**Background**

A search-and-rescue operator wants to look for survivors in gaps that no wheeled robot can enter. It needs a cyborg insect: a live Madagascar hissing cockroach that wears a control backpack. The operator rears the insects, runs them in the field and repairs the packs at its own cost.

**Goals**

- Steer the insect left and right by radio. The stimulus is settled: 6 to 8 V, 40 Hz, biphasic, between a cercus and the third abdominal segment on the same side.
- Find a warm person at 0.5 to 1.5 m, fix the position by satellite, and sense gas, temperature and humidity.
- Run 2.2 hours on a charge, at 0.2 W on average.
- Allow a battery change in the field with the pack on the insect and the implants untouched.

**Constraints**

- The insect weighs 6.3 g and is 75 mm long and 25 mm wide. Its thorax is arched to about 12 mm radius and stands 12.9 mm over the ground. Two horns behind the head reach 13 mm.
- It carries 15 g at most. The payload rating is 9.5 g over a basic 5.5 g pack; positioning and mounting equipment count against it.
- The pack weighs no more than 9 g.
- Overall height, battery connected, is 35 mm at most. The walking pack is 32 mm wide at most, loose leads aside.
- Existing chargers serve 3.7 V lithium cells through a two-way plug at 1.25 mm pitch, which takes up to 20 N to push home and 8 N to draw.
- Use is outdoors on dry rubble.
- Volume is 100 a year. Parts and labour should stay under 400 euros a pack, without the insect.
- The maker is a small instrument firm with machining, sheet metal, plastics printing, laser cutting and electronics assembly, and outside suppliers for mouldings, castings, springs, circuit boards and cable sets.

---

**What the insect allows**

The insect does the walking, so I have no motors to size. What I have to manage is mass, height and the forces of a human hand. The pack may weigh 9 g. A thermal camera takes 1.0 g, a satellite module with its patch antenna 1.4 g, and a 120 mAh lithium cell 2.5 g. That leaves about 4 g for boards, chips and mounting.

The cell follows from the run time. 0.2 W at 3.7 V is about 55 mA, and 120 mAh / 55 mA = 2.2 h. A second cell for reserve would put the pack over 10 g, so one has to do. It is a 20 x 15 x 5 mm pouch.

For the camera I take a 32 x 32 thermopile array with a 90 degree field. At 1.5 m it sees 3 m across, or 94 mm a pixel, so a 400 mm torso covers about four pixels. A single-point sensor is lighter but could not tell a person from a warm pipe.

**Five boards around one back**

The circuits need about 920 mm² of board. My first thought is three stacked boards of 18.5 x 16.5 mm. Each deck needs 0.6 mm of board, 0.9 mm for chips on each face and some air, say 2.7 mm. Two more decks add 5.4 mm under the battery socket, and the connected leads would reach 35.5 mm. That misses the height limit.

So I spread the boards out: a centre board, one in front, one behind and a wing on each side. Laid flat, the wings make the pack 16.5 + 2 x (1 + 7.2) = 32.9 mm wide, also too much. I fold them down, the left by 35 degrees and the right by 57, and the width drops to 28.9 mm.

The radio controller and inertial unit sit on the centre board, with the main controller underneath. The front board has the camera, the satellite module under open sky and the climate sensor. The rear board has the battery socket and the 12 V converter for the stimulus. The left wing carries the gas sensor and, at the pack's edge, the radio antenna; the right one is meant for the log memory. That memory and the pulse converter under the rear board aren't in the model yet.

A rigid-flex circuit would join all five in one piece. We don't laminate it, and at 100 a year its set-up cost bears hard on a 400 euro pack. I use five separate FR4 boards and four bought polyimide flex jumpers, soldered under the boards by hot bar. The tightest fold at rest is 57 degrees in a 1 mm gap, a radius of 1 mm. The copper is 12 µm thick and lies mid-film, so it strains 0.006 / 0.96 = 0.6%. I estimate 3000 folds at that strain, still to be tested. The right wing makes that fold once per cell change.

**Where the cell goes**

The cell could lie on top of the centre board, which would then drop to about 15.7 mm over the ground. The camera flange beside the left horn would come down to 12.2 mm, and the horn is 12.9 mm high there. So the cell goes underneath and lifts the centre board, whose underside stands at 21.4 mm. The camera's lowest point is then 17.1 mm up. With the front board knocked 15 degrees down it is still at 13.7 mm, above the horns.

The cell slides in from the right, under the lifted wing. The electrode wires all leave the rear board and stay behind the tray, so they are out of its way. There is 0.8 mm between the pouch and the main controller for swelling, less 0.1 mm for a PET tape that shields the pouch and ends in a pull tab. The lintel at the tray's mouth leaves only 0.2 mm over the tape, so a more swollen cell comes out tight; a rod through a window in the left wall can push it out.

**A saddle that takes the knocks**

Thin film hinges should not feel a plug being pushed in. I give that job to one saddle, which is cell tray, mount for the centre board and the left wing, and end stop for the other three boards. It has hooks, undercuts and springs, so a moulding tool would need slides, and spread over 100 a year it would eat into the cost aim. I print it from PA12 powder, which needs no supports and is tough enough to flex.

The tray's right floor edge is a strip 2.6 mm wide, 0.8 mm thick and 20.8 mm between its ends, with a 0.8 mm lip in the middle. The cell passes under a lintel 5.3 mm above the floor, so the strip must give 0.5 mm, or 0.6 under the tape. As a beam fixed at both ends it has a stiffness of 192 x 1700 x 0.111 / 20.8³ = 4 N/mm. It presses on the cell with 2 to 2.4 N, and somewhat more where lip and wing stop stiffen the strip. Tweezers on the tab should manage it; the force is to be tested.

The rear board may move from 5 degrees up to 10 down. Below it, two arms and a seat surround the socket's pins. The seat has a flat underside, so tweezers can squeeze the plug home between seat and plug, and the 20 N stays out of the insect. The 8 N pull goes mostly to a hook over a tab at the board's rear corner, the rest to the hinge. The hook takes about 6 N. The socket pulls from inboard, so this can act at the hook's tip, 1.35 mm from its wall, which gives 8.1 N·mm on a section of about 0.95 x 1.2 mm, or 36 MPa. Printed PA12 breaks at around 45 MPa, and the sharp inner corner and repeated pulls eat into that.

The front board carries the camera and is the likeliest to be knocked. A foam cushion holds it up against a hook. The board's weight makes about 0.25 N·mm about the hinge. The cushion should press with about 0.5 N at 3.45 mm, or 1.7 N·mm, over six times as much. A knock squeezes the foam until the board lands on two arms at 15 degrees, and then the foam lifts it back. A toe stops the right wing at 60 degrees. The left wing never has to open, so I glue it to two ribs at its 35 degrees. On film alone it could lift, and with both wings flat the pack would be 32.9 mm wide, 0.9 mm over the limit.

The saddle's keel is hollowed to 13 mm radius. A 1 mm double-sided foam pad fits between it and the thorax and evens out the steps between the plates. Its last 2.9 mm reach over the first ring of the abdomen, whose movement the foam has to follow.

**Wires, assembly and repair**

Four PTFE-coated platinum wires, 0.08 mm bare, run uncut from the rear board to the implants, so there is no joint at the body. They hang slack over the moving abdomen and are sealed with beeswax. They are soldered on the bench, and no iron comes near the insect.

Each board is reflowed by itself. The five then lie face down in a nest for the hot bar. The saddle comes up from below with the right wing flat, slides 1.35 mm left so that its hooks pass over the boards, and is bonded to the centre board by four posts. The wings are formed warm, the right one on its stop and the left one on its ribs, where epoxy holds it. The pack then goes on the insect, the implants follow, and the cell comes last. The plug is the only switch.

Off the insect, a wing board can be replaced by unsoldering its jumper at the wing's end. On the left, the glue on the two ribs is cut first. The front and rear jumpers lie close over the saddle and the centre board is epoxied down, so a failure there probably costs a saddle as well.

**Check against the brief**

- Steering: the 12 V rail covers 6 to 8 V on four channels. The insect's response is to be tested.
- Person at 0.5 to 1.5 m, satellite fix, gas and climate: all fitted, to be tested in the field. The satellite module needs open sky, so a fix deep in rubble is missed. Before release for searches under rubble I have to ask the operator whether the last fix at the mouth of a gap is enough; if not, the pack needs a second way of locating the insect inside. That has to be worked out within the 1.3 g left under the 9 g limit, and on a charge with no reserve.
- Run time 2.2 h at 0.2 W: to be tested. The sum just reaches it at the mean draw, with no reserve. An aged cell will fall short, so the draw has to come down, first by waking the satellite module for less than a third of the time.
- Battery change on the insect: the layout allows it, through the right side; the force to draw the cell is to be tested.
- Pack at most 9 g: met at an estimated 7.7 g, to be weighed with the parts not yet drawn. The robot is specified at 13.2 g without the saddle.
- 15 g carried, 9.5 g rating: met on the estimated mass. This pack is 2.2 g over the basic one, so 7.3 g may still be added.
- Height at most 35 mm: met, 30.8 mm over the plug's leads with the rear board at its upper stop.
- Width at most 32 mm: met, 28.9 mm in walking order. With the right wing flat it is 15.43 + 16.45 = 31.9 mm, still inside the limit, since the left one is glued down; the right wing is meant to lie flat only for a cell change.
- Charger plug, 20 N and 8 N: the interface is met. The hook's strength is to be tested over repeated pulls; if it cracks, it must be made taller than 1.2 mm.
- Dry rubble: to be tested. The boards are bare, so rain or a puddle can stop the pack. That stays open: I have to ask the operator whether the pack must survive a wetting. If so, the boards need a coating.
- 400 euros: not costed; parts and labour have to be priced before release. Separate boards with bought jumpers, the printed saddle and laser-cut foam and film serve it.

Two more weak spots remain. If the plug is worked without tweezers holding the saddle, a push of 20 N or a pull of 8 N goes into the insect. A tool that grips the saddle for both has yet to be designed. And only the film's own stiffness keeps the right wing from lifting, so a firm hold on it is missed. It needs a catch that leaves the cell's way clear; its shape, and the force to open it on the insect, have to be worked out. The model doesn't yet have the log memory, the pulse converter, a second way of locating the insect, or a catch for the right wing.

design.py (build123d, millimetres) builds the pieces and their assembly, and ends with product, the parts list, where each made piece names the folder of its shop programs. Part 1 of 2:

FILE: design.py
"""Insect-hybrid search robot: a five-board backpack on a live Madagascar hissing cockroach. The head points to -x, the insect's left is -y."""
import functools
import math

from build123d import *


LEFT, RIGHT = -1, 1
SIDES = {"left": LEFT, "right": RIGHT}
ON_BASE = (Align.CENTER, Align.CENTER, Align.MIN)

# ---------------------------------------------------------------- boards
DECK = 21.4  # underside of the centre board over the floor
BOARD_T = 0.6
CENTRE_L, CENTRE_W = 18.5, 16.5
FRONT_L, FRONT_W = 12.5, 20
CAMERA_BAY_X, CAMERA_BAY_Y = -10, -1.6  # the front edge steps back to here for the camera
REAR_L, REAR_W = 7.5, 15
TAB_L, TAB_W = 1.75, 2  # behind the socket, in line with its pins and the hinge's middle; the saddle's hook holds it
WING_W = 7.2
INSIDE_R = 0.5  # the router leaves inside corners round
FRONT_HOLE_AT, FRONT_HOLE_D = (-5.4, -8.5), 0.9
AERIAL_HOLE_AT, AERIAL_HOLE_D = (3.8, -5.7), 0.6  # takes a wire aerial in place of the chip antenna
SOCKET_HOLE_D = 0.5
SOUND_HOLE_AT, SOUND_HOLE_D = (6.6, 4.4), 0.5  # port of the microphone under the right wing

# The shop laminates no rigid-flex, so each hinge is a polyimide flex jumper, soldered to a row of lands under each board
FLEX_T = 0.1
FLEX_LAP = 1.5  # its first 0.5 is bonded, so that no bend reaches the solder
LAND_IN, LAND_L, LAND_W = 0.95, 0.9, 0.6  # from a board's edge to its row of lands; their size along and across the ways
FINGER_HOLE_D = 0.3  # plated through each finger: the solder rises in it under the hot bar, and can be seen
FLEX_PITCH = 1
FLEX_MARGIN = 0.4  # film beside the outer ways
HINGES = {  # turn: the way it leaves the centre board, from +y; edge: how far out; fold: degrees down as it stands; span: least and most fold, if it moves
    "front": dict(turn=90, edge=CENTRE_L / 2, width=CENTRE_W, gap=1.5, ways=11, fold=0, span=(0, 15)),
    "rear": dict(turn=-90, edge=CENTRE_L / 2, width=REAR_W, gap=1.5, ways=11, fold=0, span=(-5, 10)),
    "left": dict(turn=180, edge=CENTRE_W / 2, width=CENTRE_L, gap=1, ways=13, fold=35),  # glued to the saddle's ribs
    "right": dict(turn=0, edge=CENTRE_W / 2, width=CENTRE_L, gap=1, ways=13, fold=57, span=(0, 60)),  # lifted flat, it uncovers the cell
}

# Parts that stand on the boards, each in its board's coordinates; an outer board's origin is the middle of its hinge edge.
RADIO_AT, RADIO_SIZE = (1.9, 1.5), (7, 7, 0.9)  # VQFN-48
INERTIAL_AT, INERTIAL_SIZE = (-2.8, -5.2), (4, 4, 0.9)  # QFN-24
MAIN_AT, MAIN_SIZE = (0, 0), (9, 9, 0.9)  # VQFN-64 under the centre board
CONVERTER_AT, CONVERTER_SIZE = (3.7, 1.1), (3, 3, 0.9)  # VSON-10
GAS_AT, GAS_SIZE = (-1.4, -2.4), (4, 2.7, 1.1)  # LGA-10
GAS_PORT, GAS_PORT_AT = (0.9, 0.5, 0.5), (-1.1, 0.75)
CLIMATE_AT, CLIMATE_SIZE = (-3.1, -6.2), (2.5, 2.5, 0.9)  # LGA-8
CLIMATE_BASE_T, CLIMATE_LID, CLIMATE_VENT_D = 0.2, 2.2, 0.3
AERIAL_AT, AERIAL_SIZE = (6.6, -5.5), (3.2, 1.6, 1.2)
AERIAL_CAP = 0.4
PIN_ONE_D = 0.4

SATELLITE_AT, SATELLITE_W = (-6.25, 3.4), 10
RECEIVER_T, CERAMIC_T, CERAMIC_R = 1, 2.7, 1
PATCH_W, PATCH_T, PATCH_CORNER = 7.8, 0.1, 0.8
FEED_AT, FEED_D, FEED_H = (-1, -0.3), 2.4, 0.5
RECEIVER_PADS, RECEIVER_PITCH, CASTELLATION_D = 5, 1.3, 0.6

# Thermal camera in a TO-39 can: four leads of 0.45 on a 5.08 circle
CAMERA_Y, CAMERA_GAP = -6.4, 0.7
FLANGE_D, FLANGE_T, CAN_D, CAN_L, CAN_R = 9.2, 0.6, 8.15, 4.5, 0.4
BEZEL_D, BEZEL_DEPTH, LENS_D, LENS_DEPTH, LENS_T = 6, 0.15, 2.6, 0.9, 0.5
LEAD_D, LEAD_CIRCLE, LEAD_SEAT = 0.45, 5.08, 1
SEAL_D, SEAL_L = 1.3, 1.4  # glass beads in the header
LEAD_SPREAD, LEAD_KNEE, LEAD_FOOT, LEAD_END, LEAD_BEND_R = 2.3, 0.5, 1.5, 2.7, 0.4

# Beads of the hand-soldered joints: length, width and height
CAMERA_BEAD, RECEIVER_BEAD = (1.3, 1.1, 0.8), (1.1, 0.55, 0.7)

# Battery socket and plug: Molex PicoBlade 53047 and 51021, two ways at 1.25
SOCKET_AT, SOCKET_SIZE = (5.7, 5.1), (3.2, 4.25, 4.2)
SOCKET_WALL, SOCKET_DEPTH, SOCKET_LEAD_IN = 0.45, 2.6, 0.2
SOCKET_KEY = (3, 1.2)  # width and depth of the polarising notch
PIN_PITCH, PIN_X, PIN_W, PIN_TAIL, PIN_UP = 1.25, 0.4, 0.32, 1.4, 3.6  # the tails are clipped after soldering
PLUG_PLAY, PLUG_GRIP, PLUG_CONTACT = 0.12, 1.4, 0.7
PLUG_SWING_R, PLUG_SWING, PLUG_SKEW = 16, 255, 60
PLUG_FORCE = (20, 8)  # newtons to push it home and to draw it, at most

# ---------------------------------------------------------------- cell and saddle
CELL_L, CELL_W, CELL_T = 20, 15, 5  # 501520 pouch, with 0.8 to swell under the main controller
GUARD_L, GUARD_W, GUARD_T = 3, 13.5, 3.6  # its protection board under tape
CELL_LEAD_D = 0.6  # stranded 32 AWG, 32 long, from the right end of the protection board
LEAD_LOOP = (((10.5, 9.5, 17), (1, 0.4, -0.2)), ((15.5, 10.5, 16), (1, 1, -0.25)))  # places and ways: they come round the saddle's rear wall
LEAD_HOOK_R, LEAD_HOOK_TURN = 2.2, 40  # they leave the plug in a quarter turn toward the rear right
TAPE_SIZE, TAPE_R = (14, 12, 0.1), 0.5  # stuck on the pouch, which it shields from the parts above
PULL_W, PULL_L, PULL_Y, PULL_R, PULL_FOLD = 6, 8, 7.6, 1, 60  # the tape's end is the pull tab, and hangs under the right wing
CELL_PLAY, SADDLE_LEAD_IN = 0.4, 0.3
SADDLE_FRONT, SADDLE_Z, SADDLE_H, SADDLE_WALL, SADDLE_R = -11, 13.9, 6.4, 0.8, 0.6
SADDLE_STEP = (2.2, 0.6)  # a bumper on the front wall: in from each side, and out from the wall
SIDE_WALL_END, REAR_WALL_END = 9.8, -2  # the tray's rear left corner is open
WINDOW_L, WINDOW_H = 8, 3  # in the left wall: a rod pushes a tight cell out
POST_W, POST_IN, GLUE_LINE = 1.6, 0.2, 0.1  # set in from the board's edges, clear of the flex jumpers
LINTEL_PLAY, LINTEL_T = 0.3, 0.9  # over the cell at the tray's mouth
SILL_W, SILL_SLIT = 2.6, 0.5  # the floor's right edge is a spring: it gives 0.5 as the cell passes the lip, and holds the cell with about 2 N
LIP_L, LIP_H, LIP_PLAY, LIP_RAMP = 6, 0.8, 0.1, 35
ARM_TIP = 1  # depth of an arm or rib at its end
FRONT_ARM_L, FRONT_ARM_DEPTH, FRONT_ARM_Y = 9, 3.6, -3.5  # the left one's place; the right one runs on from the tray's edge
HOOK_L, HOOK_T, HOOK_LAP, HOOK_PLAY = 2.4, 0.9, 0.9, 0.25  # over the front board's right edge
CUSHION_AT, CUSHION_SIZE, CUSHION_SQUEEZE = (-2.7, 2.5), (2, 10, 3), 0.3  # about 0.5 N: it keeps the front board up against the hook with six times the weight's moment
REAR_ARMS = ((3, 3.8, 1.3), (7, 8.2, 0))  # from y to y, and how far under the board at its stop: either side of the socket's pins
SEAT_FROM, SEAT_Z = 7, 17.4  # the seat joins their ends, behind the pins; its flat underside takes the tweezers that squeeze the plug home
EAR_T, EAR_TOP, EAR_LAP = 1.25, 1.2, 1.1  # the hook over the rear board's tab: wall, top and overlap; its front face leans back as the socket does on the seat
WING_RIB_X, WING_RIB_FROM, WING_RIB_TO = 5, 2, 5.5  # glued under the left wing, which would lift on its film alone
WING_REST_L, WING_REST_Y = 3, 13.3  # a toe of the floor, which the right wing's edge meets
KEEL_L, KEEL_W, KEEL_X, KEEL_DROP = 20, 11, -0.5, 1.2  # it reaches to the rear wall, which brings the plug's force down
PAD_T, PAD_R, PAD_ARC, PAD_CROWN = 1, 12, 48, 13.8  # foam tape on the insect's back

# ---------------------------------------------------------------- insect
# Rows: x, half width, height of the side rim, of the back and of the belly
PRONOTUM = [(-27, 4.3, 5.4, 7.8, 4.4), (-24.2, 7, 5.4, 10.6, 4.1), (-20.5, 9.1, 5.8, 12.4, 3.8), (-17.2, 9.7, 6, 12.8, 3.8), (-14.9, 9.3, 6, 12.6, 3.8)]
TRUNK = [(-14.9, 10.2, 6, 12.6, 3.8), (-9.5, 11.3, 6, 12.9, 3.8), (-4.8, 11.4, 6, 12.9, 3.8), (1, 12.2, 6, 12.9, 3.8), (6.6, 11.6, 6, 12.9, 3.8), (9.5, 11, 6, 12.8, 3.8),
         (13, 11.4, 6, 12.8, 3.8), (18.3, 12.1, 6, 12.7, 3.1), (23.7, 12.4, 6, 12.3, 2.4), (28.3, 12.2, 5.8, 11.7, 2.1), (33, 11.4, 5.5, 10.8, 2.1), (37.5, 9.8, 5.2, 9.5, 2.4),
         (40.5, 8.2, 5, 8.3, 2.8), (43, 6.1, 4.8, 7.1, 3.2), (45, 3.9, 4.6, 6.1, 3.5), (46.3, 1.6, 4.5, 5.1, 3.8)]
THORAX_SEAMS = (-14.9, -4.8, 6.6)
ABDOMEN_SEAMS = (6.6, 9.5, 13, 18.3, 23.7, 28.3, 33)
TAIL_SEAMS = (33, 37.5, 40.5, 43, 46.3)
RIM_BEAD_R, RIM_BEAD_IN = 0.35, 0.25  # the raised margin of the three thorax plates
BACK_CURVE = ((0.92, 0.17), (0.76, 0.52), (0.42, 0.87))  # shares of the half width and of the rise
BELLY_CURVE = ((0.72, 0.3), (0.35, 0.88))
RIM_T, TUCK, TUCK_SIDE, MEMBRANE_L = 0.35, 0.45, 1.4, 0.9
SPIRACLE_X, SPIRACLE_SPOT, SPIRACLE_R, SPIRACLE_DEPTH = (14.9, 20.7, 26.2, 30.8), (0.76, 0.52, 45), 1.3, 0.3
HORN_AT, HORN_R, HORN_L = (-20.6, 3.8, 10.3), 2.7, 3.6
HEAD_AT, HEAD_R, HEAD_HALF_W = (-25.7, 0, 4.3), 3, 4.7
FACE_AT, FACE_R, FACE_L = (-23.8, 0, 3.2), 2.1, 3.8  # mouth parts
EYE_AT, EYE_R = (-26.9, 3, 4.7), 1.4
ANTENNA_AT, ANTENNA_L, ANTENNA_BOW, ANTENNA_RINGS = (-26.2, 4.8, 3.6), 24.5, 2, 36
ANTENNA_BALL, ANTENNA_R, ANTENNA_TIP_R, SCAPE_L, SCAPE_R = 0.6, 0.52, 0.25, 2.4, 0.68
ANTENNA_POSE = {"left": (141, 3), "right": (121, 19)}  # heading from the tail outward, and pitch
CERCUS_TIP, CERCUS_D, CERCUS_L = (43.3, 3.7, 6), 1.1, 4
JOINT_PLAY = 0.03

# Legs: root of the coxa; length, width and thickness of the long links; length and arch of the tarsus; knee radius; spines in a row and their length
LEGS = {
    "front": dict(root=(-19.5, 3.2, 2.9), coxa=(8.6, 3.2, 1.6), femur=(7, 2.8, 1.7), tibia=(4, 2.1, 1.6), tarsus=(6.2, 0.5), knee=1, spines=(2, 1), lift_range=(-6, 7), hip_range=(-20, 25), knee_range=(-10, 30)),
    "middle": dict(root=(-10, 3.3, 2.9), coxa=(9, 4, 1.6), femur=(12, 4.2, 1.8), tibia=(9.3, 2.8, 1.9), tarsus=(8.6, 1.2), knee=1.1, spines=(5, 1.5), lift_range=(-4, 7), hip_range=(-30, 25), knee_range=(0, 50)),
    "hind": dict(root=(1.4, 2.3, 2.9), coxa=(7.3, 4, 1.6), femur=(11.3, 4.8, 1.8), tibia=(14, 2.8, 1.9), tarsus=(6.2, 1.8), knee=1.1, spines=(7, 1.6), lift_range=(-10, 7), hip_range=(-25, 30), knee_range=(0, 50)),
}
# Heading and pitch of coxa, femur and tibia, and heading of the tarsus
STANCE = {
    ("left", "front"): ((24, -12), (137, 10), (30, -31), 94),
    ("right", "front"): ((52, -12), (164, 11), (60, -24), 60),
    **{(side, "middle"): ((7, -11), (117, 9), (-19, -15), 9) for side in SIDES},
    **{(side, "hind"): ((7, -14), (85, 9), (-15, -9), 33) for side in SIDES},
}
ROOT_BALL, HIP_BALL, HIP_RISE, ANKLE_BALL, TIBIA_NECK = 1.15, 0.8, 1.25, 0.6, 0.85
SPINE_R, SPINE_LEAN = 0.5, 55
SPINE_ROWS = ((0, 0.26), (60, 0.33), (-60, 0.33), (180, 0.68))  # degrees round the tibia, and where along it the row starts
TARSOMERES, FOOT_R, CLAW_L = (0, 0.3, 0.48, 0.64, 0.8, 1), 0.45, 0.9
# Lift, hip and knee at the start, middle and end of a stroke, in which every foot goes 7 mm straight back along the floor
STROKE = {
    ("left", "front"): ((-5, -8, 21), (0, -6, 1), (1, 6, -6)),
    ("right", "front"): ((-1, -13, 8), (0, -2, -2), (0, 17, -3)),
    **{(side, "middle"): ((-1, -26, 13), (-1, -11, 19), (-3, 5, 28)) for side in SIDES},
    **{(side, "hind"): ((0, -19, 1), (-4, -1, 17), (-10, 19, 38)) for side in SIDES},
}
STEP_LIFT, FEELER_SWEEP = 5, 30

# Electrodes: each is one uncut PTFE-coated platinum wire from its pad on the rear board to its implant, stripped at both ends.
# The piece is its implanted end, up to the outside of the wax; the free run is among the cables.
WIRE_BARE_D, WIRE_COATED_D, WIRE_IN_WAX = 0.08, 0.14, 1
CERCUS_IMPLANT, FLANK_IMPLANT = 10, 5
FLANK_X, FLANK_SPOT = 16.5, (0.66, 0.65, 38)  # on the third segment: shares of half width and rise, and the cuticle's lean
CERCUS_WAX_R, CERCUS_WAX_L, CERCUS_WAX_BACK = 1.6, 1.9, 1.1
FLANK_WAX_R, FLANK_WAX_H = 1.2, 0.45
ELECTRODE_PAD_X, ELECTRODE_PADS_Y = 6.6, {"right flank": 2.1, "right cercus": 1, "left cercus": -0.1, "left flank": -1.2}
ELECTRODE_WAYS = {  # slack arcs over the abdomen, all behind the cell's way
    "left cercus": [(20, -1.2, 20.5), (22.5, -3, 17.2), (27.7, -3, 15.4), (33.4, -3, 13.3), (37.9, -3, 12.4), (43.2, -3.3, 8.9), (45.8, -3.6, 7.3)],
    "right cercus": [(20, 1.1, 20.3), (22.8, 1.2, 17), (30, 1.4, 13.6), (36.2, 1.6, 11.5), (43, 2.2, 8.8), (45.6, 3.1, 7.3)],
    "left flank": [(19.6, -2.4, 20.8), (18.3, -6, 19), (17.2, -7.8, 16), (16.6, -8.9, 12.9)],
    "right flank": [(19.8, 2.1, 20.2), (20.8, 3, 16), (20.2, 6.4, 13.8), (18.2, 8.6, 12.9), (16.8, 8.7, 11.8)],
}


# ---------------------------------------------------------------- places
def along_bend(name, share):
    """The frame on a hinge's upper face, that share of the way across its gap; +y points outward."""
    h = HINGES[name]
    start = Pos(0, 0, DECK) * Rot(0, 0, h["turn"]) * Pos(0, h["edge"], 0)
    if not h["fold"]:
        return start * Pos(0, share * h["gap"], 0)
    radius = h["gap"] / math.radians(h["fold"])
    return start * Pos(0, 0, -radius) * Rot(-share * h["fold"], 0, 0) * Pos(0, 0, radius)


BOARD = {"centre": Pos(0, 0, DECK), **{name: along_bend(name, 1) * Rot(0, 0, -h["turn"]) for name, h in HINGES.items()}}


def at_stop(name, end):
    """An outer board's frame, with its hinge at the upper (0) or the lower (1) end of its span."""
    pivot, h = along_bend(name, 0.5) * Pos(0, 0, -FLEX_T), HINGES[name]
    return pivot * Rot(h["fold"] - h["span"][end], 0, 0) * pivot.inverse() * BOARD[name]


def way_offsets(name):
    return [(k - (HINGES[name]["ways"] - 1) / 2) * FLEX_PITCH for k in range(HINGES[name]["ways"])]


def on_board(name, at, rise=0):
    return BOARD[name] * Pos(*at, BOARD_T + rise)


def sided(point, side):
    return Vector(point[0], SIDES[side] * point[1], point[2])


def heading(angle, pitch, side):
    a, p = math.radians(angle), math.radians(pitch)
    return sided((math.cos(p) * math.cos(a), math.cos(p) * math.sin(a), math.sin(p)), side)


def upright(origin, way):
    """A frame with x along the way and z as nearly up as it can be."""
    return Location(Plane(origin, x_dir=way, z_dir=way.cross(Vector(0, 0, 1).cross(way))))


@functools.cache
def leg(side, kind):
    """The frames of a leg's four links, and the places and axes of its joints; positive is lifting, pushing back and stretching."""
    size, (*angles, toe) = LEGS[kind], STANCE[side, kind]
    coxa, femur, tibia = (heading(*pair, side) for pair in angles)
    root = sided(size["root"], side)
    hip = (upright(root, coxa) * Pos(size["coxa"][0], 0, HIP_RISE)).position
    knee = hip + femur * size["femur"][0]
    ankle = knee + tibia * size["tibia"][0]
    normal = tibia.cross(femur).normalized()
    slope = math.degrees(math.asin((FOOT_R - ankle.Z) / size["tarsus"][0]))
    return dict(coxa=upright(root, coxa), femur=Location(Plane(hip, femur, normal)), tibia=Location(Plane(knee, tibia, normal)), tarsus=upright(ankle, heading(toe, slope, side)),
                lift=(root, coxa * SIDES[side]), hip=(hip, Vector(0, 0, -SIDES[side])), knee=(knee, normal), fold=tibia.get_angle(femur))


def trunk_row(x):
    a, b = next(pair for pair in zip(TRUNK, TRUNK[1:]) if x <= pair[1][0] + 1e-6)
    return tuple(u + (v - u) * (x - a[0]) / (b[0] - a[0]) for u, v in zip(a, b))


def on_flank(side, x=FLANK_X, spot=FLANK_SPOT):
    """A frame on the abdomen's flank, with z out of the cuticle."""
    _, half, rim, back, _ = trunk_row(x)
    across, up, lean = spot
    return Pos(sided((x, across * half, rim + up * (back - rim)), side)) * Rot(-SIDES[side] * lean, 0, 0)


def on_cercus(side):
    """A frame at the tip of a cercus, with z pointing back along it."""
    return Pos(sided(CERCUS_TIP, side)) * Rot(0, 90, 0)


CAMERA = BOARD["front"] * Pos(CAMERA_BAY_X - CAMERA_GAP, CAMERA_Y, BOARD_T / 2) * Rot(0, -90, 0)  # z looks forward
SOCKET = on_board("rear", SOCKET_AT)
SOCKET_PINS = [(SOCKET_AT[0] + PIN_X, SOCKET_AT[1] + s * PIN_PITCH / 2) for s in (LEFT, RIGHT)]
PLUG_HOME = SOCKET * Pos(0, 0, SOCKET_SIZE[2])
PLUG_PIVOT = PLUG_HOME * Rot(0, 0, PLUG_SKEW) * Pos(0, PLUG_SWING_R, -SOCKET_DEPTH / 2)
PLUG = PLUG_PIVOT * Rot(-PLUG_SWING, 0, 0) * PLUG_PIVOT.inverse() * PLUG_HOME
CELL_X, CELL_Z = SADDLE_FRONT + SADDLE_WALL + CELL_PLAY + CELL_L / 2, SADDLE_Z + SADDLE_WALL
SADDLE_REAR, SADDLE_SIDE = 2 * CELL_X - SADDLE_FRONT, CELL_W / 2 + CELL_PLAY + SADDLE_WALL
CUSHION = BOARD["front"] * Pos(*CUSHION_AT, CUSHION_SQUEEZE - CUSHION_SIZE[2])


# ---------------------------------------------------------------- boards and hinges
def make_centre_board():
    with BuildPart() as board:
        Box(CENTRE_L, CENTRE_W, BOARD_T, align=ON_BASE)
    return board.part


def make_front_board():
    with BuildPart() as board:
        with BuildSketch() as outline:
            Rectangle(FRONT_L, FRONT_W, align=(Align.MAX, Align.CENTER))
            with Locations((CAMERA_BAY_X, CAMERA_BAY_Y)):
                Rectangle(FRONT_L, FRONT_W, align=Align.MAX, mode=Mode.SUBTRACT)
            fillet(outline.vertices().sort_by_distance((CAMERA_BAY_X, CAMERA_BAY_Y))[0], INSIDE_R)
            with Locations(FRONT_HOLE_AT):
                Circle(FRONT_HOLE_D / 2, mode=Mode.SUBTRACT)
        extrude(amount=BOARD_T)
    return board.part


def make_rear_board():
    with BuildPart() as board:
        with BuildSketch() as outline:
            Rectangle(REAR_L, REAR_W, align=(Align.MIN, Align.CENTER))
            with Locations((REAR_L, REAR_W / 2)):
                Rectangle(TAB_L, TAB_W, align=(Align.MIN, Align.MAX))
            fillet(outline.vertices().sort_by_distance((REAR_L, REAR_W / 2 - TAB_W))[0], INSIDE_R)
        extrude(amount=BOARD_T)
        with Locations(*SOCKET_PINS):
            Hole(SOCKET_HOLE_D / 2)
    return board.part


def make_left_wing_board():
    with BuildPart() as board:
        Box(CENTRE_L, WING_W, BOARD_T, align=(Align.CENTER, Align.MAX, Align.MIN))
        with Locations(AERIAL_HOLE_AT):
            Hole(AERIAL_HOLE_D / 2)
    return board.part


def make_right_wing_board():
    with BuildPart() as board:
        Box(CENTRE_L, WING_W, BOARD_T, align=(Align.CENTER, Align.MIN, Align.MIN))
        with Locations(SOUND_HOLE_AT):
            Hole(SOUND_HOLE_D / 2)
    return board.part


def flex_strip(name):
    """A flex jumper as it is folded: the full width across the gap, and a narrower row of fingers under each board."""
    h = HINGES[name]
    fold, tab = h["fold"], h["ways"] * FLEX_PITCH + 2 * FLEX_MARGIN
    with BuildSketch() as lap:
        Rectangle(tab, FLEX_LAP, align=(Align.CENTER, Align.MIN))
        Rectangle(tab + 2 * INSIDE_R, INSIDE_R, align=(Align.CENTER, Align.MIN))
        with Locations((0, INSIDE_R)), GridLocations(tab + 2 * INSIDE_R, 0, 2, 1):
            Circle(INSIDE_R, mode=Mode.SUBTRACT)
        with Locations(*[(offset, LAND_IN) for offset in way_offsets(name)]):
            Circle(FINGER_HOLE_D / 2, mode=Mode.SUBTRACT)
    with BuildPart() as strip:
        with BuildSketch(Plane.XZ):
            Rectangle(h["width"], FLEX_T, align=(Align.CENTER, Align.MIN))
        if fold:
            centre = FLEX_T - h["gap"] / math.radians(fold)
            revolve(axis=Axis((0, 0, centre), (-1, 0, 0)), revolution_arc=fold / 2)
            end = Pos(0, 0, centre) * Rot(-fold / 2, 0, 0) * Pos(0, 0, -centre)
        else:
            extrude(amount=-h["gap"] / 2)
            end = Pos(0, h["gap"] / 2, 0)
        extrude(end * lap.sketch, FLEX_T)
        mirror(about=Plane.XZ)
    return strip.part


def make_front_hinge():
    return flex_strip("front")


def make_rear_hinge():
    return flex_strip("rear")


def make_left_hinge():
    return flex_strip("left")


def make_right_hinge():
    return flex_strip("right")


# ---------------------------------------------------------------- parts on the boards
def leadless_chip(size):
    with BuildPart() as chip:
        Box(*size, align=ON_BASE)
        with Locations((size[0] / 2 - 1.5 * PIN_ONE_D, 1.5 * PIN_ONE_D - size[1] / 2, size[2])):
            Hole(PIN_ONE_D / 2, 0.03)  # marks pin 1
    return chip.part


def make_radio_controller():
    return leadless_chip(RADIO_SIZE)


def make_main_controller():
    return leadless_chip(MAIN_SIZE)


def make_inertial_unit():
    return leadless_chip(INERTIAL_SIZE)


def make_boost_converter():
    return leadless_chip(CONVERTER_SIZE)


def make_gas_sensor():
    with BuildPart() as sensor:
        Box(*GAS_SIZE, align=ON_BASE)
        fillet(sensor.edges().filter_by(Axis.Z), 0.15)
        with BuildSketch(Plane.XY.offset(GAS_SIZE[2])):
            with Locations(*[(GAS_PORT_AT[0], s * GAS_PORT_AT[1]) for s in (LEFT, RIGHT)]):
                RectangleRounded(*GAS_PORT[:2], 0.1)
        extrude(amount=-GAS_PORT[2], mode=Mode.SUBTRACT)
    return sensor.part


def make_climate_sensor():
    with BuildPart() as sensor:
        Box(*CLIMATE_SIZE[:2], CLIMATE_BASE_T, align=ON_BASE)
        with BuildSketch():
            RectangleRounded(CLIMATE_LID, CLIMATE_LID, 0.3)
        extrude(amount=CLIMATE_SIZE[2])
        fillet(sensor.edges().group_by(Axis.Z)[-1], 0.15)
        with Locations((-0.1, -0.55, CLIMATE_SIZE[2])):
            Hole(CLIMATE_VENT_D / 2, 0.5)
    return sensor.part


def make_chip_antenna():
    length, width, height = AERIAL_SIZE
    with BuildPart() as aerial:
        with Locations((0, 0, height / 2)):
            Box(length, width - 0.06, height - 0.06)
            with GridLocations(length - AERIAL_CAP, 0, 2, 1):
                Box(AERIAL_CAP, width, height)  # end terminals
    return aerial.part


def make_satellite_receiver():
    with BuildPart() as receiver:
        Box(SATELLITE_W, SATELLITE_W, RECEIVER_T, align=ON_BASE)
        with GridLocations(RECEIVER_PITCH, SATELLITE_W, RECEIVER_PADS, 2):
            Hole(CASTELLATION_D / 2)
    return receiver.part


def make_patch_ceramic():
    with BuildPart() as ceramic:
        with BuildSketch():
            RectangleRounded(SATELLITE_W, SATELLITE_W, CERAMIC_R)
        extrude(amount=CERAMIC_T)
        fillet(ceramic.edges().group_by(Axis.Z)[-1], 0.3)
    return ceramic.part


def make_patch_electrode():
    with BuildPart() as patch:
        with BuildSketch() as plate:
            Rectangle(PATCH_W, PATCH_W)
            chamfer(plate.vertices().group_by(Axis.X)[-1], PATCH_CORNER)
        extrude(amount=PATCH_T)
        with Locations(FEED_AT):
            Cylinder(FEED_D / 2, PATCH_T + FEED_H, align=ON_BASE)  # soldered head of the feed pin
        fillet(patch.edges().group_by(Axis.Z)[-1], 0.9 * FEED_H)
    return patch.part


def make_thermal_camera():
    with BuildPart() as can:
        Cylinder(CAN_D / 2, CAN_L, align=ON_BASE)
        fillet(can.edges().sort_by(Axis.Z)[-1], CAN_R)
        Cylinder(FLANGE_D / 2, FLANGE_T, align=ON_BASE)
        fillet([e for e in can.edges().filter_by(GeomType.CIRCLE) if abs(e.radius - FLANGE_D / 2) < 0.01], 0.15)
        with Locations((0, 0, CAN_L)):
            CounterBoreHole(LENS_D / 2, BEZEL_D / 2, BEZEL_DEPTH, LENS_DEPTH)
        with PolarLocations(LEAD_CIRCLE / 2, 4, 45):
            Cylinder(SEAL_D / 2, SEAL_L, align=ON_BASE, mode=Mode.SUBTRACT)
    return can.part


def make_camera_seal():
    with BuildPart() as bead:
        Cylinder(SEAL_D / 2, SEAL_L, align=ON_BASE)
        Cylinder(LEAD_D / 2, LEAD_SEAT, align=ON_BASE, mode=Mode.SUBTRACT)
    return bead.part


def make_camera_lens():
    with BuildPart() as lens:
        Cylinder(LENS_D / 2, LENS_T, align=ON_BASE)
        fillet(lens.edges().sort_by(Axis.Z)[-1], 0.6 * LENS_T)
    return lens.part


LEAD_ROOT = LEAD_CIRCLE / 2 * math.sqrt(0.5)
LEAD_STEP = Vector((BOARD_T + LEAD_D) / 2 - LEAD_ROOT, LEAD_SPREAD - LEAD_ROOT)  # from the can to the pad: toward the board, and outward on top or inward underneath


def make_camera_lead():
    with BuildPart() as lead:
        with BuildLine(Plane.XZ) as path:
            FilletPolyline((0, LEAD_SEAT), (0, -LEAD_KNEE), (LEAD_STEP.length, -LEAD_FOOT), (LEAD_STEP.length, -LEAD_END), radius=LEAD_BEND_R)
        with BuildSketch(Plane.XY.offset(LEAD_SEAT)):
            Circle(LEAD_D / 2)
        sweep(path=path.line)
    return lead.part


def make_camera_solder():
    length, width, height = CAMERA_BEAD
    with BuildPart() as bead:
        with BuildSketch(Plane.XZ):
            Ellipse(width / 2, height)
            Rectangle(width, height, align=Align.MIN, mode=Mode.INTERSECT)
        revolve(axis=Axis.Z)
        scale(by=(length / width, 1, 1))
        Box(2 * length, LEAD_D, 2 * LEAD_D, mode=Mode.SUBTRACT)  # the lead's foot lies here
    return bead.part


def make_receiver_solder():
    """It rises into a castellation, and runs out on the land along +x."""
    length, width, height = RECEIVER_BEAD
    with BuildPart() as bead:
        with BuildSketch(Plane.XZ):
            Polygon((-CASTELLATION_D / 2, 0), (length / 2, 0), (0, height), (-CASTELLATION_D / 2, height), align=None)
        extrude(amount=width, both=True)
        with BuildSketch():
            Circle(CASTELLATION_D / 2)
            Rectangle(length, width, align=(Align.MIN, Align.CENTER))
        extrude(amount=height, mode=Mode.INTERSECT)
    return bead.part


def make_battery_socket():
    length, width, height = SOCKET_SIZE
    with BuildPart() as socket:
        Box(*SOCKET_SIZE, align=ON_BASE)
        with Locations((0, 0, height - SOCKET_DEPTH)):
            Box(length - 2 * SOCKET_WALL, width - 2 * SOCKET_WALL, SOCKET_DEPTH, align=ON_BASE, mode=Mode.SUBTRACT)
        chamfer(socket.faces().sort_by(Axis.Z)[-1].inner_wires()[0].edges(), SOCKET_LEAD_IN)
        with Locations((-length / 2, 0, height - SOCKET_KEY[1])):
            Box(length, SOCKET_KEY[0], height, align=ON_BASE, mode=Mode.SUBTRACT)
        with Locations((PIN_X, 0)), GridLocations(0, PIN_PITCH, 1, 2):
            Box(PIN_W, PIN_W, height, align=ON_BASE, mode=Mode.SUBTRACT)
    return socket.part


def make_socket_pin():
    with BuildPart() as pin:
        with Locations((0, 0, -PIN_TAIL)):
            Box(PIN_W, PIN_W, PIN_TAIL + PIN_UP, align=ON_BASE)
        chamfer(pin.edges().group_by(Axis.Z)[-1], PIN_W / 4)
    return pin.part


def make_battery_plug():
    """Its shoulder, which seats on the socket's rim, lies at z = 0."""
    length, width, _ = SOCKET_SIZE
    less = 2 * (SOCKET_WALL + PLUG_PLAY)
    with BuildPart() as plug:
        with Locations((0, 0, PLUG_PLAY - SOCKET_DEPTH)):
            Box(length - less, width - less, SOCKET_DEPTH, align=ON_BASE)
        chamfer(plug.edges().group_by(Axis.Z)[0], SOCKET_LEAD_IN)
        Box(length - less, width, PLUG_GRIP, align=ON_BASE)
        with Locations((-length / 2, 0, PLUG_PLAY - SOCKET_KEY[1])):
            Box(less, SOCKET_KEY[0] - 2 * PLUG_PLAY, SOCKET_KEY[1] - PLUG_PLAY + PLUG_GRIP, align=(Align.MIN, Align.CENTER, Align.MIN))  # key
        with Locations((PIN_X, 0)), GridLocations(0, PIN_PITCH, 1, 2):
            Box(PLUG_CONTACT, PLUG_CONTACT, 2 * SOCKET_DEPTH + 2 * PLUG_GRIP, mode=Mode.SUBTRACT)  # ways of the crimped contacts
    return plug.part


def make_plug_contact():
    """A crimped sleeve that grips the socket's pin."""
    with BuildPart() as contact:
        with Locations((0, 0, PLUG_PLAY - SOCKET_DEPTH)):
            Box(PLUG_CONTACT, PLUG_CONTACT, SOCKET_DEPTH - PLUG_PLAY + PLUG_GRIP, align=ON_BASE)
            Box(PIN_W, PIN_W, SOCKET_DEPTH, align=ON_BASE, mode=Mode.SUBTRACT)
        chamfer(contact.faces().sort_by(Axis.Z)[0].inner_wires()[0].edges(), PIN_W / 4)
    return contact.part


# ---------------------------------------------------------------- cell and saddle
def make_cell():
    with BuildPart() as cell:
        with Locations((-GUARD_L / 2, 0)):
            Box(CELL_L - GUARD_L, CELL_W, CELL_T, align=ON_BASE)
        fillet(cell.edges().filter_by(Axis.X), 0.25 * CELL_T)
        fillet(cell.faces().sort_by(Axis.X)[0].edges(), 0.1 * CELL_T)
    return cell.part


def make_cell_protection():
    with BuildPart() as guard:
        with Locations(((CELL_L - GUARD_L) / 2, 0, CELL_T / 2)):
            Box(GUARD_L, GUARD_W, GUARD_T)
        fillet(guard.faces().sort_by(Axis.X)[-1].edges(), 0.5)
    return guard.part


def tape_cover(tab_end):
    """The tape in the flat, from the middle of the pouch, with its tab out to that y."""
    length, width, _ = TAPE_SIZE
    with BuildSketch() as cover:
        Rectangle(length, width)
        Rectangle(PULL_W, tab_end, align=(Align.CENTER, Align.MIN))
        fillet(cover.vertices().filter_by_position(Axis.Y, -width, width / 2), TAPE_R)
    return cover.sketch


def make_cell_tape():
    with BuildPart() as tape:
        extrude(tape_cover(PULL_Y), TAPE_SIZE[2])
        bend = Axis((0, PULL_Y, -PULL_R), (-1, 0, 0))
        end = tape.faces().sort_by(Axis.Y)[-1]
        revolve(end, bend, PULL_FOLD)
        extrude(end.rotate(bend, PULL_FOLD), PULL_L)
    return tape.part


def make_front_cushion():
    """Drawn at its free height."""
    with BuildPart() as cushion:
        with BuildSketch():
            RectangleRounded(*CUSHION_SIZE[:2], INSIDE_R)
        extrude(amount=CUSHION_SIZE[2])
    return cushion.part


def block(x, y, z):
    """A box between two limits on each axis."""
    return Solid.make_box(x[1] - x[0], y[1] - y[0], z[1] - z[0], Plane((x[0], y[0], z[0])))


def web(plane, across, corners):
    """A plate with those corners on that plane, between two limits along its normal."""
    with BuildPart() as plate:
        with BuildSketch(plane.offset(across[0])):
            Polygon(*corners, align=None)
        extrude(amount=across[1] - across[0], dir=plane.z_dir)
    return plate.part


def arm(y, corners):
    """A plate along the insect, with corners in x and z."""
    return web(Plane.XZ, (-y[1], -y[0]), corners)


def under(name, end, x, drop=0):
    """x and z of a point on the underside of the front or rear board, at one of its stops."""
    point = (at_stop(name, end) * Pos(x, 0, -drop)).position
    return point.X, point.Z


def make_saddle():
    """A tray that takes the cell from the right. Its posts carry the centre board and its ribs the left wing; its arms, hooks and toe end the travel of the other three boards."""
    wall, side, top, far = SADDLE_WALL, SADDLE_SIDE, SADDLE_Z + SADDLE_H, 2 * CENTRE_W
    front, rear, seat, roof = SADDLE_FRONT + wall, SADDLE_REAR - wall, CENTRE_W / 2 - POST_IN, CELL_Z + CELL_T + LINTEL_PLAY
    with BuildPart() as saddle:
        # Tray, with a lead-in at its mouth and a bumper
        add(block((SADDLE_FRONT, SADDLE_REAR), (-side, side), (SADDLE_Z, top)))
        fillet(saddle.edges().filter_by(Axis.Z).group_by(Axis.Y)[0], SADDLE_R)
        add(block((front, rear), (wall - side, far), (CELL_Z, far)), mode=Mode.SUBTRACT)
        chamfer(saddle.edges().filter_by(Axis.Z).group_by(Axis.Y)[-1].sort_by(Axis.X)[2], SADDLE_LEAD_IN)
        add(block((SIDE_WALL_END, far), (-far, REAR_WALL_END), (CELL_Z, far)), mode=Mode.SUBTRACT)
        with BuildSketch(Plane.XZ.offset(side)):
            with Locations((0, CELL_Z + CELL_T / 2)):
                SlotOverall(WINDOW_L, WINDOW_H)
        extrude(amount=-wall, mode=Mode.SUBTRACT)
        add(block((SADDLE_FRONT - SADDLE_STEP[1], SADDLE_FRONT), (SADDLE_STEP[0] - side, side - SADDLE_STEP[0]), (SADDLE_Z, SADDLE_Z + SADDLE_H / 2)))

        # Keel, which fits the insect's back
        add(block((KEEL_X - KEEL_L / 2, SADDLE_REAR), (-KEEL_W / 2, KEEL_W / 2), (SADDLE_Z - KEEL_DROP, SADDLE_Z)))
        with Locations((0, 0, PAD_CROWN - PAD_R - PAD_T)):
            Cylinder(PAD_R + PAD_T, far, rotation=(0, 90, 0), mode=Mode.SUBTRACT)

        # Posts, and the lintel that ties the two end walls over the mouth
        for s in (LEFT, RIGHT):
            for x in (POST_IN - CENTRE_L / 2, CENTRE_L / 2 - POST_IN - POST_W):
                corners = [(side, roof), (side, top), (seat, DECK - GLUE_LINE), (seat - POST_W, DECK - GLUE_LINE), (seat - POST_W, roof)]
                add(web(Plane.YZ, (x, x + POST_W), [(s * y, z) for y, z in corners]))
        add(block((SADDLE_FRONT, SADDLE_REAR), (seat - POST_W, seat), (roof, roof + LINTEL_T)))
        add(block((CENTRE_L / 2 - POST_IN - POST_W, SADDLE_REAR), (seat - POST_W, seat), (roof - (CELL_T - GUARD_T) / 2, roof)))  # deeper over the cell's thin end

        # Sprung sill with the cell's lip
        add(block((front, rear), (side - SILL_W - SILL_SLIT, side - SILL_W), (SADDLE_Z, CELL_Z)), mode=Mode.SUBTRACT)
        lip, crest = CELL_W / 2 + LIP_PLAY, CELL_Z + LIP_H
        foot = lip + LIP_PLAY + LIP_H / math.tan(math.radians(LIP_RAMP))
        add(web(Plane.YZ, (CELL_X - LIP_L / 2, CELL_X + LIP_L / 2), [(lip, SADDLE_Z), (foot, SADDLE_Z), (foot, CELL_Z), (lip + LIP_PLAY, crest), (lip, crest)]))

        # Front board: two arms under it, a shelf for its cushion, and a hook over its right edge
        tip, hook = under("front", 1, -FRONT_ARM_L), under("front", 1, HOOK_L - FRONT_ARM_L)
        root = under("front", 1, -FLEX_LAP - INSIDE_R)
        corners = [(front, top), (SADDLE_FRONT, top), root, tip, (tip[0], tip[1] - ARM_TIP), (SADDLE_FRONT, top - FRONT_ARM_DEPTH), (front, top - FRONT_ARM_DEPTH)]
        add(arm((FRONT_ARM_Y - wall / 2, FRONT_ARM_Y + wall / 2), corners))
        add(arm((side - wall, side), corners))
        shelf = CUSHION.position
        add(block((shelf.X - CUSHION_SIZE[0] / 2, SADDLE_FRONT), (FRONT_ARM_Y, side), (shelf.Z - wall, shelf.Z)))
        edge, face = FRONT_W / 2 + HOOK_PLAY, DECK + BOARD_T
        add(arm((side - wall, edge + HOOK_T), [hook, tip, (tip[0], tip[1] - ARM_TIP), (hook[0], tip[1] - ARM_TIP)]))
        corners = [(edge, tip[1]), (edge + HOOK_T, tip[1]), (edge + HOOK_T, face + SADDLE_LEAD_IN), (edge + SADDLE_LEAD_IN, face + HOOK_T), (FRONT_W / 2 - HOOK_LAP, face + HOOK_T),
                   (FRONT_W / 2 - HOOK_LAP, face + SADDLE_LEAD_IN), (FRONT_W / 2 - HOOK_LAP + SADDLE_LEAD_IN, face), (edge, face)]
        add(web(Plane.YZ, (tip[0], hook[0]), corners))

        # Rear board: two arms and a seat round the socket's pins take the push on the plug, and a hook over the tab takes the pull
        start, tip, edge = under("rear", 1, SEAT_FROM), under("rear", 1, REAR_L + TAB_L), REAR_W / 2 + HOOK_PLAY
        for *y, drop in REAR_ARMS:
            root, end = under("rear", 1, FLEX_LAP + INSIDE_R, drop), under("rear", 1, REAR_L, drop)
            add(arm(y, [(rear, top), (SADDLE_REAR, top), root, end, (end[0], SEAT_Z), (start[0], SEAT_Z), (SADDLE_REAR, SADDLE_Z), (rear, SADDLE_Z)]))
        add(arm((REAR_ARMS[0][0], edge + EAR_T), [start, tip, (tip[0], SEAT_Z), (start[0], SEAT_Z)]))
        near, out = under("rear", 0, REAR_L + TAB_L - EAR_LAP, -BOARD_T), under("rear", 0, REAR_L + TAB_L, -BOARD_T)
        add(block((start[0], tip[0]), (edge, edge + EAR_T), (SEAT_Z, out[1] + EAR_TOP)))
        lean = (out[1] + EAR_TOP - near[1]) * math.tan(math.radians(HINGES["rear"]["span"][1]))
        add(arm((REAR_W / 2 - EAR_LAP, edge), [near, out, (tip[0], out[1]), (tip[0], out[1] + EAR_TOP), (near[0] + lean, out[1] + EAR_TOP)]))

        # Wings: two ribs from the keel to under the left one, and a toe for the right one
        root, tip = ((BOARD["left"] * Pos(0, -out, -GLUE_LINE)).position for out in (WING_RIB_FROM, WING_RIB_TO))
        for x in (-WING_RIB_X, WING_RIB_X):
            corners = [(-side, root.Z), (root.Y, root.Z), (tip.Y, tip.Z), (tip.Y, tip.Z - ARM_TIP), (-side, SADDLE_Z - KEEL_DROP), (-KEEL_W / 2, SADDLE_Z - KEEL_DROP), (-KEEL_W / 2, SADDLE_Z), (-side, SADDLE_Z)]
            add(web(Plane.YZ, (x - wall / 2, x + wall / 2), corners))
        rest = (at_stop("right", 1) * Pos(0, WING_W)).position.Z
        add(block((SADDLE_FRONT, SADDLE_FRONT + WING_REST_L), (side, WING_REST_Y), (SADDLE_Z, rest)))
        add(web(Plane.YZ, (SADDLE_FRONT, front), [(side, rest), (WING_REST_Y, rest), (side, CELL_Z + CELL_T / 2)]))
    return saddle.part


def make_mounting_pad():
    """Its crown lies at z = 0."""
    with BuildPart() as pad:
        with BuildSketch(Plane.XZ):
            Rectangle(KEEL_L, PAD_T, align=(Align.CENTER, Align.MAX))
        revolve(axis=Axis((0, 0, -PAD_R - PAD_T), (1, 0, 0)), revolution_arc=PAD_ARC / 2)
        mirror(about=Plane.XZ)
    return pad.part


# ---------------------------------------------------------------- insect
def body_section(x, half, rim, back, belly, tuck=0):
    """The outline across the body: an arched back plate with a thin rim, over a shallow belly."""
    half, back, belly, under = half - TUCK_SIDE * tuck, back - tuck, belly + tuck / 3, rim - RIM_T
    with BuildSketch(Plane.YZ.offset(x)) as section:
        with BuildLine():
            for edge, middle, curve in ((rim, back, BACK_CURVE), (under, belly, BELLY_CURVE)):
                right = [(half, edge), *((a * half, edge + b * (middle - edge)) for a, b in curve)]
                Spline(*right, (0, middle), *((-y, z) for y, z in reversed(right)))
            for y in (-half, half):
                Line((y, under), (y, rim))
        make_face()
    return section.sketch


def segments(seams, membrane=0):
    """Body rings from seam to seam, each tucked under the plate ahead of it."""
    with BuildPart() as rings:
        for front, rear in zip(seams, seams[1:]):
            if membrane:
                loft([body_section(*trunk_row(x), TUCK) for x in (front, front + membrane)])
            start, tuck = front + membrane, TUCK / 2 if membrane else TUCK
            loft([body_section(*trunk_row(start), tuck), body_section(*trunk_row((start + rear) / 2)), body_section(*trunk_row(rear), TUCK / 8)])
    return rings.part


def spheroid(radius, half_length):
    """About z."""
    with BuildPart() as lump:
        with BuildSketch(Plane.XZ):
            Ellipse(radius, half_length)
            split(bisect_by=Plane.YZ)
        revolve(axis=Axis.Z)
    return lump.part


def spike(start, end, start_r, end_r):
    way = Vector(end) - Vector(start)
    return Solid.make_cone(start_r, end_r, way.length, Plane(start, z_dir=way))


def oval_link(rows):
    """A leg link along x through rows of x, sideways shift, half width and half thickness."""
    with BuildPart() as link:
        for x, shift, half_w, half_t in rows:
            with BuildSketch(Plane.YZ.offset(x)):
                with Locations((shift, 0)):
                    Ellipse(half_w, half_t)
        loft()
    return link.part


def on_rim(row, side, tuck=0):
    x, half, rim, *_ = row
    return sided((x, half - TUCK_SIDE * tuck - RIM_BEAD_IN, rim + RIM_BEAD_IN), side)


def rim_bead(*points):
    """The raised margin of a thorax plate."""
    with BuildPart() as bead:
        with BuildLine() as margin:
            Spline(*points)
        with BuildSketch(Plane(margin.line @ 0, z_dir=margin.line % 0)):
            Circle(RIM_BEAD_R)
        sweep()
    return bead.part


def make_thorax():
    """Head, horned pronotum and the two rear rings, with the sockets of antennae and legs."""
    with BuildPart() as thorax:
        loft([body_section(*row) for row in PRONOTUM])
        add(segments(THORAX_SEAMS))
        nose, half, rim, back, _ = PRONOTUM[0]
        add(rim_bead(*[(nose + RIM_BEAD_IN, s * across * half, rim + up * (back - rim)) for s, curve in ((LEFT, BACK_CURVE), (RIGHT, BACK_CURVE[::-1])) for across, up in curve]))
        add(Pos(HEAD_AT) * Rot(90, 0, 0) * spheroid(HEAD_R, HEAD_HALF_W))
        add(Pos(FACE_AT) * Rot(0, 100, 0) * spheroid(FACE_R, FACE_L))
        for side in SIDES:
            add(rim_bead(*[on_rim(row, side) for row in PRONOTUM]))
            for front, rear in zip(THORAX_SEAMS, THORAX_SEAMS[1:]):
                add(rim_bead(on_rim(trunk_row(front + RIM_BEAD_R), side, TUCK), *[on_rim(trunk_row(x), side) for x in ((front + rear) / 2, rear - RIM_BEAD_R)]))
            add(Pos(sided(HORN_AT, side)) * Rot(0, 90, 0) * spheroid(HORN_R, HORN_L))
            with Locations(sided(EYE_AT, side)):
                Sphere(EYE_R)
            with Locations(sided(ANTENNA_AT, side)):
                Sphere(ANTENNA_BALL + JOINT_PLAY, mode=Mode.SUBTRACT)
            with Locations(*[sided(size["root"], side) for size in LEGS.values()]):
                Sphere(ROOT_BALL + JOINT_PLAY, mode=Mode.SUBTRACT)
    return thorax.part


def make_abdomen():
    with BuildPart() as abdomen:
        add(segments(ABDOMEN_SEAMS, MEMBRANE_L))
        for side in SIDES:
            with Locations(*[on_flank(side, x, SPIRACLE_SPOT) * Pos(0, 0, SPIRACLE_R - SPIRACLE_DEPTH) for x in SPIRACLE_X]):
                Sphere(SPIRACLE_R, mode=Mode.SUBTRACT)
            add(on_flank(side) * spheroid(FLANK_WAX_R, FLANK_WAX_H), mode=Mode.SUBTRACT)
            with Locations(on_flank(side)):
                Hole(WIRE_BARE_D / 2, FLANK_WAX_H + FLANK_IMPLANT)
    return abdomen.part


def make_tail():
    """The last rings of the abdomen, with the two cerci."""
    with BuildPart() as tail:
        add(segments(TAIL_SEAMS))
        for side in SIDES:
            add(on_cercus(side) * Pos(0, 0, -CERCUS_WAX_BACK) * spheroid(CERCUS_WAX_R, CERCUS_WAX_L), mode=Mode.SUBTRACT)
            with Locations(on_cercus(side)):
                Cylinder(CERCUS_D / 2, CERCUS_L, align=(Align.CENTER, Align.CENTER, Align.MAX))
                Hole(WIRE_BARE_D / 2, CERCUS_IMPLANT)
    return tail.part


def make_antenna():
    with BuildPart() as antenna:
        rows = [(0.3, 0.6 * ANTENNA_BALL), (0.9, 0.7 * ANTENNA_BALL), (0.75 * SCAPE_L, SCAPE_R)]
        for k in range(2 * ANTENNA_RINGS + 1):
            share = k / (2 * ANTENNA_RINGS)
            rows.append((SCAPE_L + share * (ANTENNA_L - SCAPE_L), (ANTENNA_R + share ** 2 * (ANTENNA_TIP_R - ANTENNA_R)) * (1 if k % 2 else 0.84)))
        for x, radius in rows:
            with BuildSketch(Plane.YZ.offset(x)):
                with Locations((0, ANTENNA_BOW * (x / ANTENNA_L) ** 4)):
                    Circle(radius)
        loft(ruled=True)
        Sphere(ANTENNA_BALL)
    return antenna.part


def make_coxa(kind):
    length, width, thick = LEGS[kind]["coxa"]
    with BuildPart() as coxa:
        add(oval_link([(0.2, 0, 0.8, 0.5), (0.4 * length, 0, width / 2, thick / 2), (0.8 * length, 0, 0.3 * width, 0.4 * thick), (length + 0.7, 0, 0.6, 0.45)]))
        Sphere(ROOT_BALL)
        with Locations((length, 0, HIP_RISE)):
            Sphere(HIP_BALL + JOINT_PLAY, mode=Mode.SUBTRACT)
    return coxa.part


def make_femur(kind):
    size = LEGS[kind]
    (length, width, thick), ball = size["femur"], size["knee"]
    folded = max(leg(side, kind)["fold"] for side in SIDES) - size["knee_range"][0]
    with BuildPart() as femur:
        add(oval_link([(0.2, 0, 0.55, 0.4), (0.2 * length, 0, 0.26 * width, 0.28 * thick), (0.5 * length, 0.1, width / 2, thick / 2), (0.8 * length, 0.35, 0.43 * width, thick / 2), (length - 0.1, 0, 0.97 * ball, 0.8 * ball)]))
        Sphere(HIP_BALL)
        with Locations((length, 0)):
            Sphere(ball + JOINT_PLAY, mode=Mode.SUBTRACT)
        with Locations(Pos(length, 0) * Rot(0, 0, -folded) * Pos(0, -TIBIA_NECK - 0.1)):
            Box(length, width, width, align=(Align.MIN, Align.MIN, Align.CENTER), mode=Mode.SUBTRACT)  # the tibia folds in here
    return femur.part

def make_tibia(kind):
    size = LEGS[kind]
    (length, width, thick), (count, spine) = size["tibia"], size["spines"]
    bow = width / 2 - TIBIA_NECK
    with BuildPart() as tibia:
        add(oval_link([(0.2, 0, TIBIA_NECK - 0.05, 0.45 * thick), (0.35 * length, bow, TIBIA_NECK + 0.6 * bow, 0.45 * thick), (0.7 * length, 0.6 * bow, width / 2, thick / 2), (length - 0.2, 0, 0.3 * width, 0.35 * thick)]))
        Sphere(size["knee"])
        for around, first in SPINE_ROWS:
            way = Vector(math.cos(math.radians(SPINE_LEAN)), math.sin(math.radians(SPINE_LEAN)), 0).rotate(Axis.X, around)
            for share in (first + 0.7 * k / count for k in range(count)):
                if share < 0.88:
                    root = Vector(share * length, 0.6 * bow + 0.15 * width * math.cos(math.radians(around)), 0.1 * thick * math.sin(math.radians(around)))
                    add(spike(root, root + way * (spine + 0.3 * width), SPINE_R, 0.04))
        with Locations((length, 0)):
            Sphere(ANKLE_BALL + JOINT_PLAY, mode=Mode.SUBTRACT)
    return tibia.part


def make_tarsus(kind):
    length, arch = LEGS[kind]["tarsus"]
    joints = [Vector(share * length, 0, arch * math.sin(math.pi * share ** 2)) for share in TARSOMERES]
    with BuildPart() as tarsus:
        Sphere(ANKLE_BALL)
        for start, end in zip(joints, joints[1:-1]):
            add(spike(start, end + (end - start).normalized() * 0.2, 0.4, ANKLE_BALL))
        add(spike(joints[-2], joints[-1], 0.36, 0.3))
        with Locations(joints[-1]):
            Sphere(FOOT_R)
        for s in (LEFT, RIGHT):
            add(spike(joints[-1], joints[-1] + Vector(0.6, 0.8 * s, 0.1) * CLAW_L, 0.25, 0.05))
    return tarsus.part


def electrode(implanted):
    with BuildPart() as wire:
        Cylinder(WIRE_BARE_D / 2, implanted, align=(Align.CENTER, Align.CENTER, Align.MAX))
        Cylinder(WIRE_COATED_D / 2, WIRE_IN_WAX, align=ON_BASE)
    return wire.part


def make_cercus_electrode():
    return electrode(CERCUS_IMPLANT)


def make_flank_electrode():
    return electrode(FLANK_IMPLANT)


def make_cercus_wax():
    """It shuts the cut tip of the cercus and anchors the wire."""
    with BuildPart() as wax:
        add(spheroid(CERCUS_WAX_R, CERCUS_WAX_L))
        Hole(WIRE_COATED_D / 2)
        with Locations((0, 0, CERCUS_WAX_BACK)):
            Cylinder(CERCUS_D / 2, CERCUS_L, align=(Align.CENTER, Align.CENTER, Align.MAX), mode=Mode.SUBTRACT)
    return wax.part


def make_flank_wax():
    with BuildPart() as wax:
        add(spheroid(FLANK_WAX_R, FLANK_WAX_H))
        Hole(WIRE_COATED_D / 2)
    return wax.part


if __name__ == "__main__":
    antenna, lead, pin = make_antenna(), make_camera_lead(), make_socket_pin()
    link = {(name, kind): make(kind) for kind in LEGS for name, make in (("coxa", make_coxa), ("femur", make_femur), ("tibia", make_tibia), ("tarsus", make_tarsus))}
    pair = lambda name, kind: [leg(side, kind)[name] * link[name, kind] for side in SIDES]
    hinge = lambda name: along_bend(name, 0.5) * Pos(0, 0, -FLEX_T)
    lead_places = [CAMERA * Pos(u * LEAD_ROOT, v * LEAD_ROOT) * Rot(0, 0, math.degrees(math.atan2(u * v * LEAD_STEP.Y, u * LEAD_STEP.X))) for u in (1, -1) for v in (1, -1)]
    foot_places = [BOARD["front"] * Pos(CAMERA_BAY_X - CAMERA_GAP + LEAD_END - LEAD_D / 2, CAMERA_Y + v * (LEAD_ROOT + u * LEAD_STEP.Y), BOARD_T * (u > 0)) * Rot(180 * (u < 0), 0, 0)
                   for u in (1, -1) for v in (1, -1)]
    castellations = [on_board("front", SATELLITE_AT) * Rot(0, 0, turn) * Pos(SATELLITE_W / 2, (k - (RECEIVER_PADS - 1) / 2) * RECEIVER_PITCH) for turn in (-90, 90) for k in range(RECEIVER_PADS)]

    assembly = Compound(children=[
        make_thorax(),  # Thorax-1
        make_abdomen(),  # Abdomen-1
        make_tail(),  # Tail-1
        *[upright(sided(ANTENNA_AT, side), heading(*ANTENNA_POSE[side], side)) * antenna for side in SIDES],  # Feeler
        *pair("coxa", "front"),  # Front coxa
        *pair("femur", "front"),  # Front femur
        *pair("tibia", "front"),  # Front tibia
        *pair("tarsus", "front"),  # Front tarsus
        *pair("coxa", "middle"),  # Middle coxa
        *pair("femur", "middle"),  # Middle femur
        *pair("tibia", "middle"),  # Middle tibia
        *pair("tarsus", "middle"),  # Middle tarsus
        *pair("coxa", "hind"),  # Hind coxa
        *pair("femur", "hind"),  # Hind femur
        *pair("tibia", "hind"),  # Hind tibia
        *pair("tarsus", "hind"),  # Hind tarsus
        *[on_cercus(side) * make_cercus_electrode() for side in SIDES],  # Cercus electrode
        *[on_flank(side) * Pos(0, 0, -FLANK_WAX_H) * make_flank_electrode() for side in SIDES],  # Flank electrode
        *[on_cercus(side) * Pos(0, 0, -CERCUS_WAX_BACK) * make_cercus_wax() for side in SIDES],  # Cercus wax
        *[on_flank(side) * make_flank_wax() for side in SIDES],  # Flank wax
        Pos(KEEL_X, 0, PAD_CROWN) * make_mounting_pad(),  # Mounting pad-1
        make_saddle(),  # Saddle-1
        CUSHION * make_front_cushion(),  # Front cushion-1
        Pos(CELL_X - GUARD_L / 2, 0, CELL_Z + CELL_T) * make_cell_tape(),  # Cell tape-1
        Pos(CELL_X, 0, CELL_Z) * make_cell(),  # Cell-1
        Pos(CELL_X, 0, CELL_Z) * make_cell_protection(),  # Cell protection-1
        PLUG * make_battery_plug(),  # Battery plug-1
        *[PLUG * Pos(PIN_X, s * PIN_PITCH / 2) * make_plug_contact() for s in (LEFT, RIGHT)],  # Plug contact
        BOARD["centre"] * make_centre_board(),  # Centre board-1
        BOARD["front"] * make_front_board(),  # Front board-1
        BOARD["rear"] * make_rear_board(),  # Rear board-1
        BOARD["left"] * make_left_wing_board(),  # Left wing board-1
        BOARD["right"] * make_right_wing_board(),  # Right wing board-1
        hinge("front") * make_front_hinge(),  # Front flex hinge-1
        hinge("rear") * make_rear_hinge(),  # Rear flex hinge-1
        hinge("left") * make_left_hinge(),  # Left flex hinge-1
        hinge("right") * make_right_hinge(),  # Right flex hinge-1
        on_board("centre", RADIO_AT) * make_radio_controller(),  # Radio controller-1
        on_board("centre", INERTIAL_AT) * make_inertial_unit(),  # Inertial unit-1
        BOARD["centre"] * Pos(MAIN_AT) * Rot(180, 0, 0) * make_main_controller(),  # Main controller-1
        on_board("rear", CONVERTER_AT) * make_boost_converter(),  # Boost converter-1
        SOCKET * make_battery_socket(),  # Battery socket-1
        *[on_board("rear", at) * pin for at in SOCKET_PINS],  # Socket pin
        on_board("left", GAS_AT) * make_gas_sensor(),  # Gas sensor-1
        on_board("left", AERIAL_AT) * make_chip_antenna(),  # Chip antenna-1
        on_board("front", CLIMATE_AT) * make_climate_sensor(),  # Climate sensor-1
        on_board("front", SATELLITE_AT) * make_satellite_receiver(),  # Satellite receiver-1
        on_board("front", SATELLITE_AT, RECEIVER_T) * make_patch_ceramic(),  # Patch ceramic-1
        on_board("front", SATELLITE_AT, RECEIVER_T + CERAMIC_T) * make_patch_electrode(),  # Patch electrode-1
        CAMERA * make_thermal_camera(),  # Thermal camera-1
        CAMERA * Pos(0, 0, CAN_L - LENS_DEPTH) * make_camera_lens(),  # Camera lens-1
        *[place * make_camera_seal() for place in lead_places],  # Camera seal
        *[place * lead for place in lead_places],  # Camera lead
        *[place * make_camera_solder() for place in foot_places],  # Camera solder
        *[place * make_receiver_solder() for place in castellations],  # Receiver solder
    ])

    # ------------------------------------------------------------ product
    INSECT = "live Madagascar hissing cockroach, adult male"
    CELL = "lithium polymer pouch cell 501520, 3.7 V, 120 mAh, with protection circuit and leads"
    CAMERA_UNIT = "thermopile array HTPA32x32d L2.1, 32 x 32 pixels, 90 degrees, TO-39, 3.3 V"
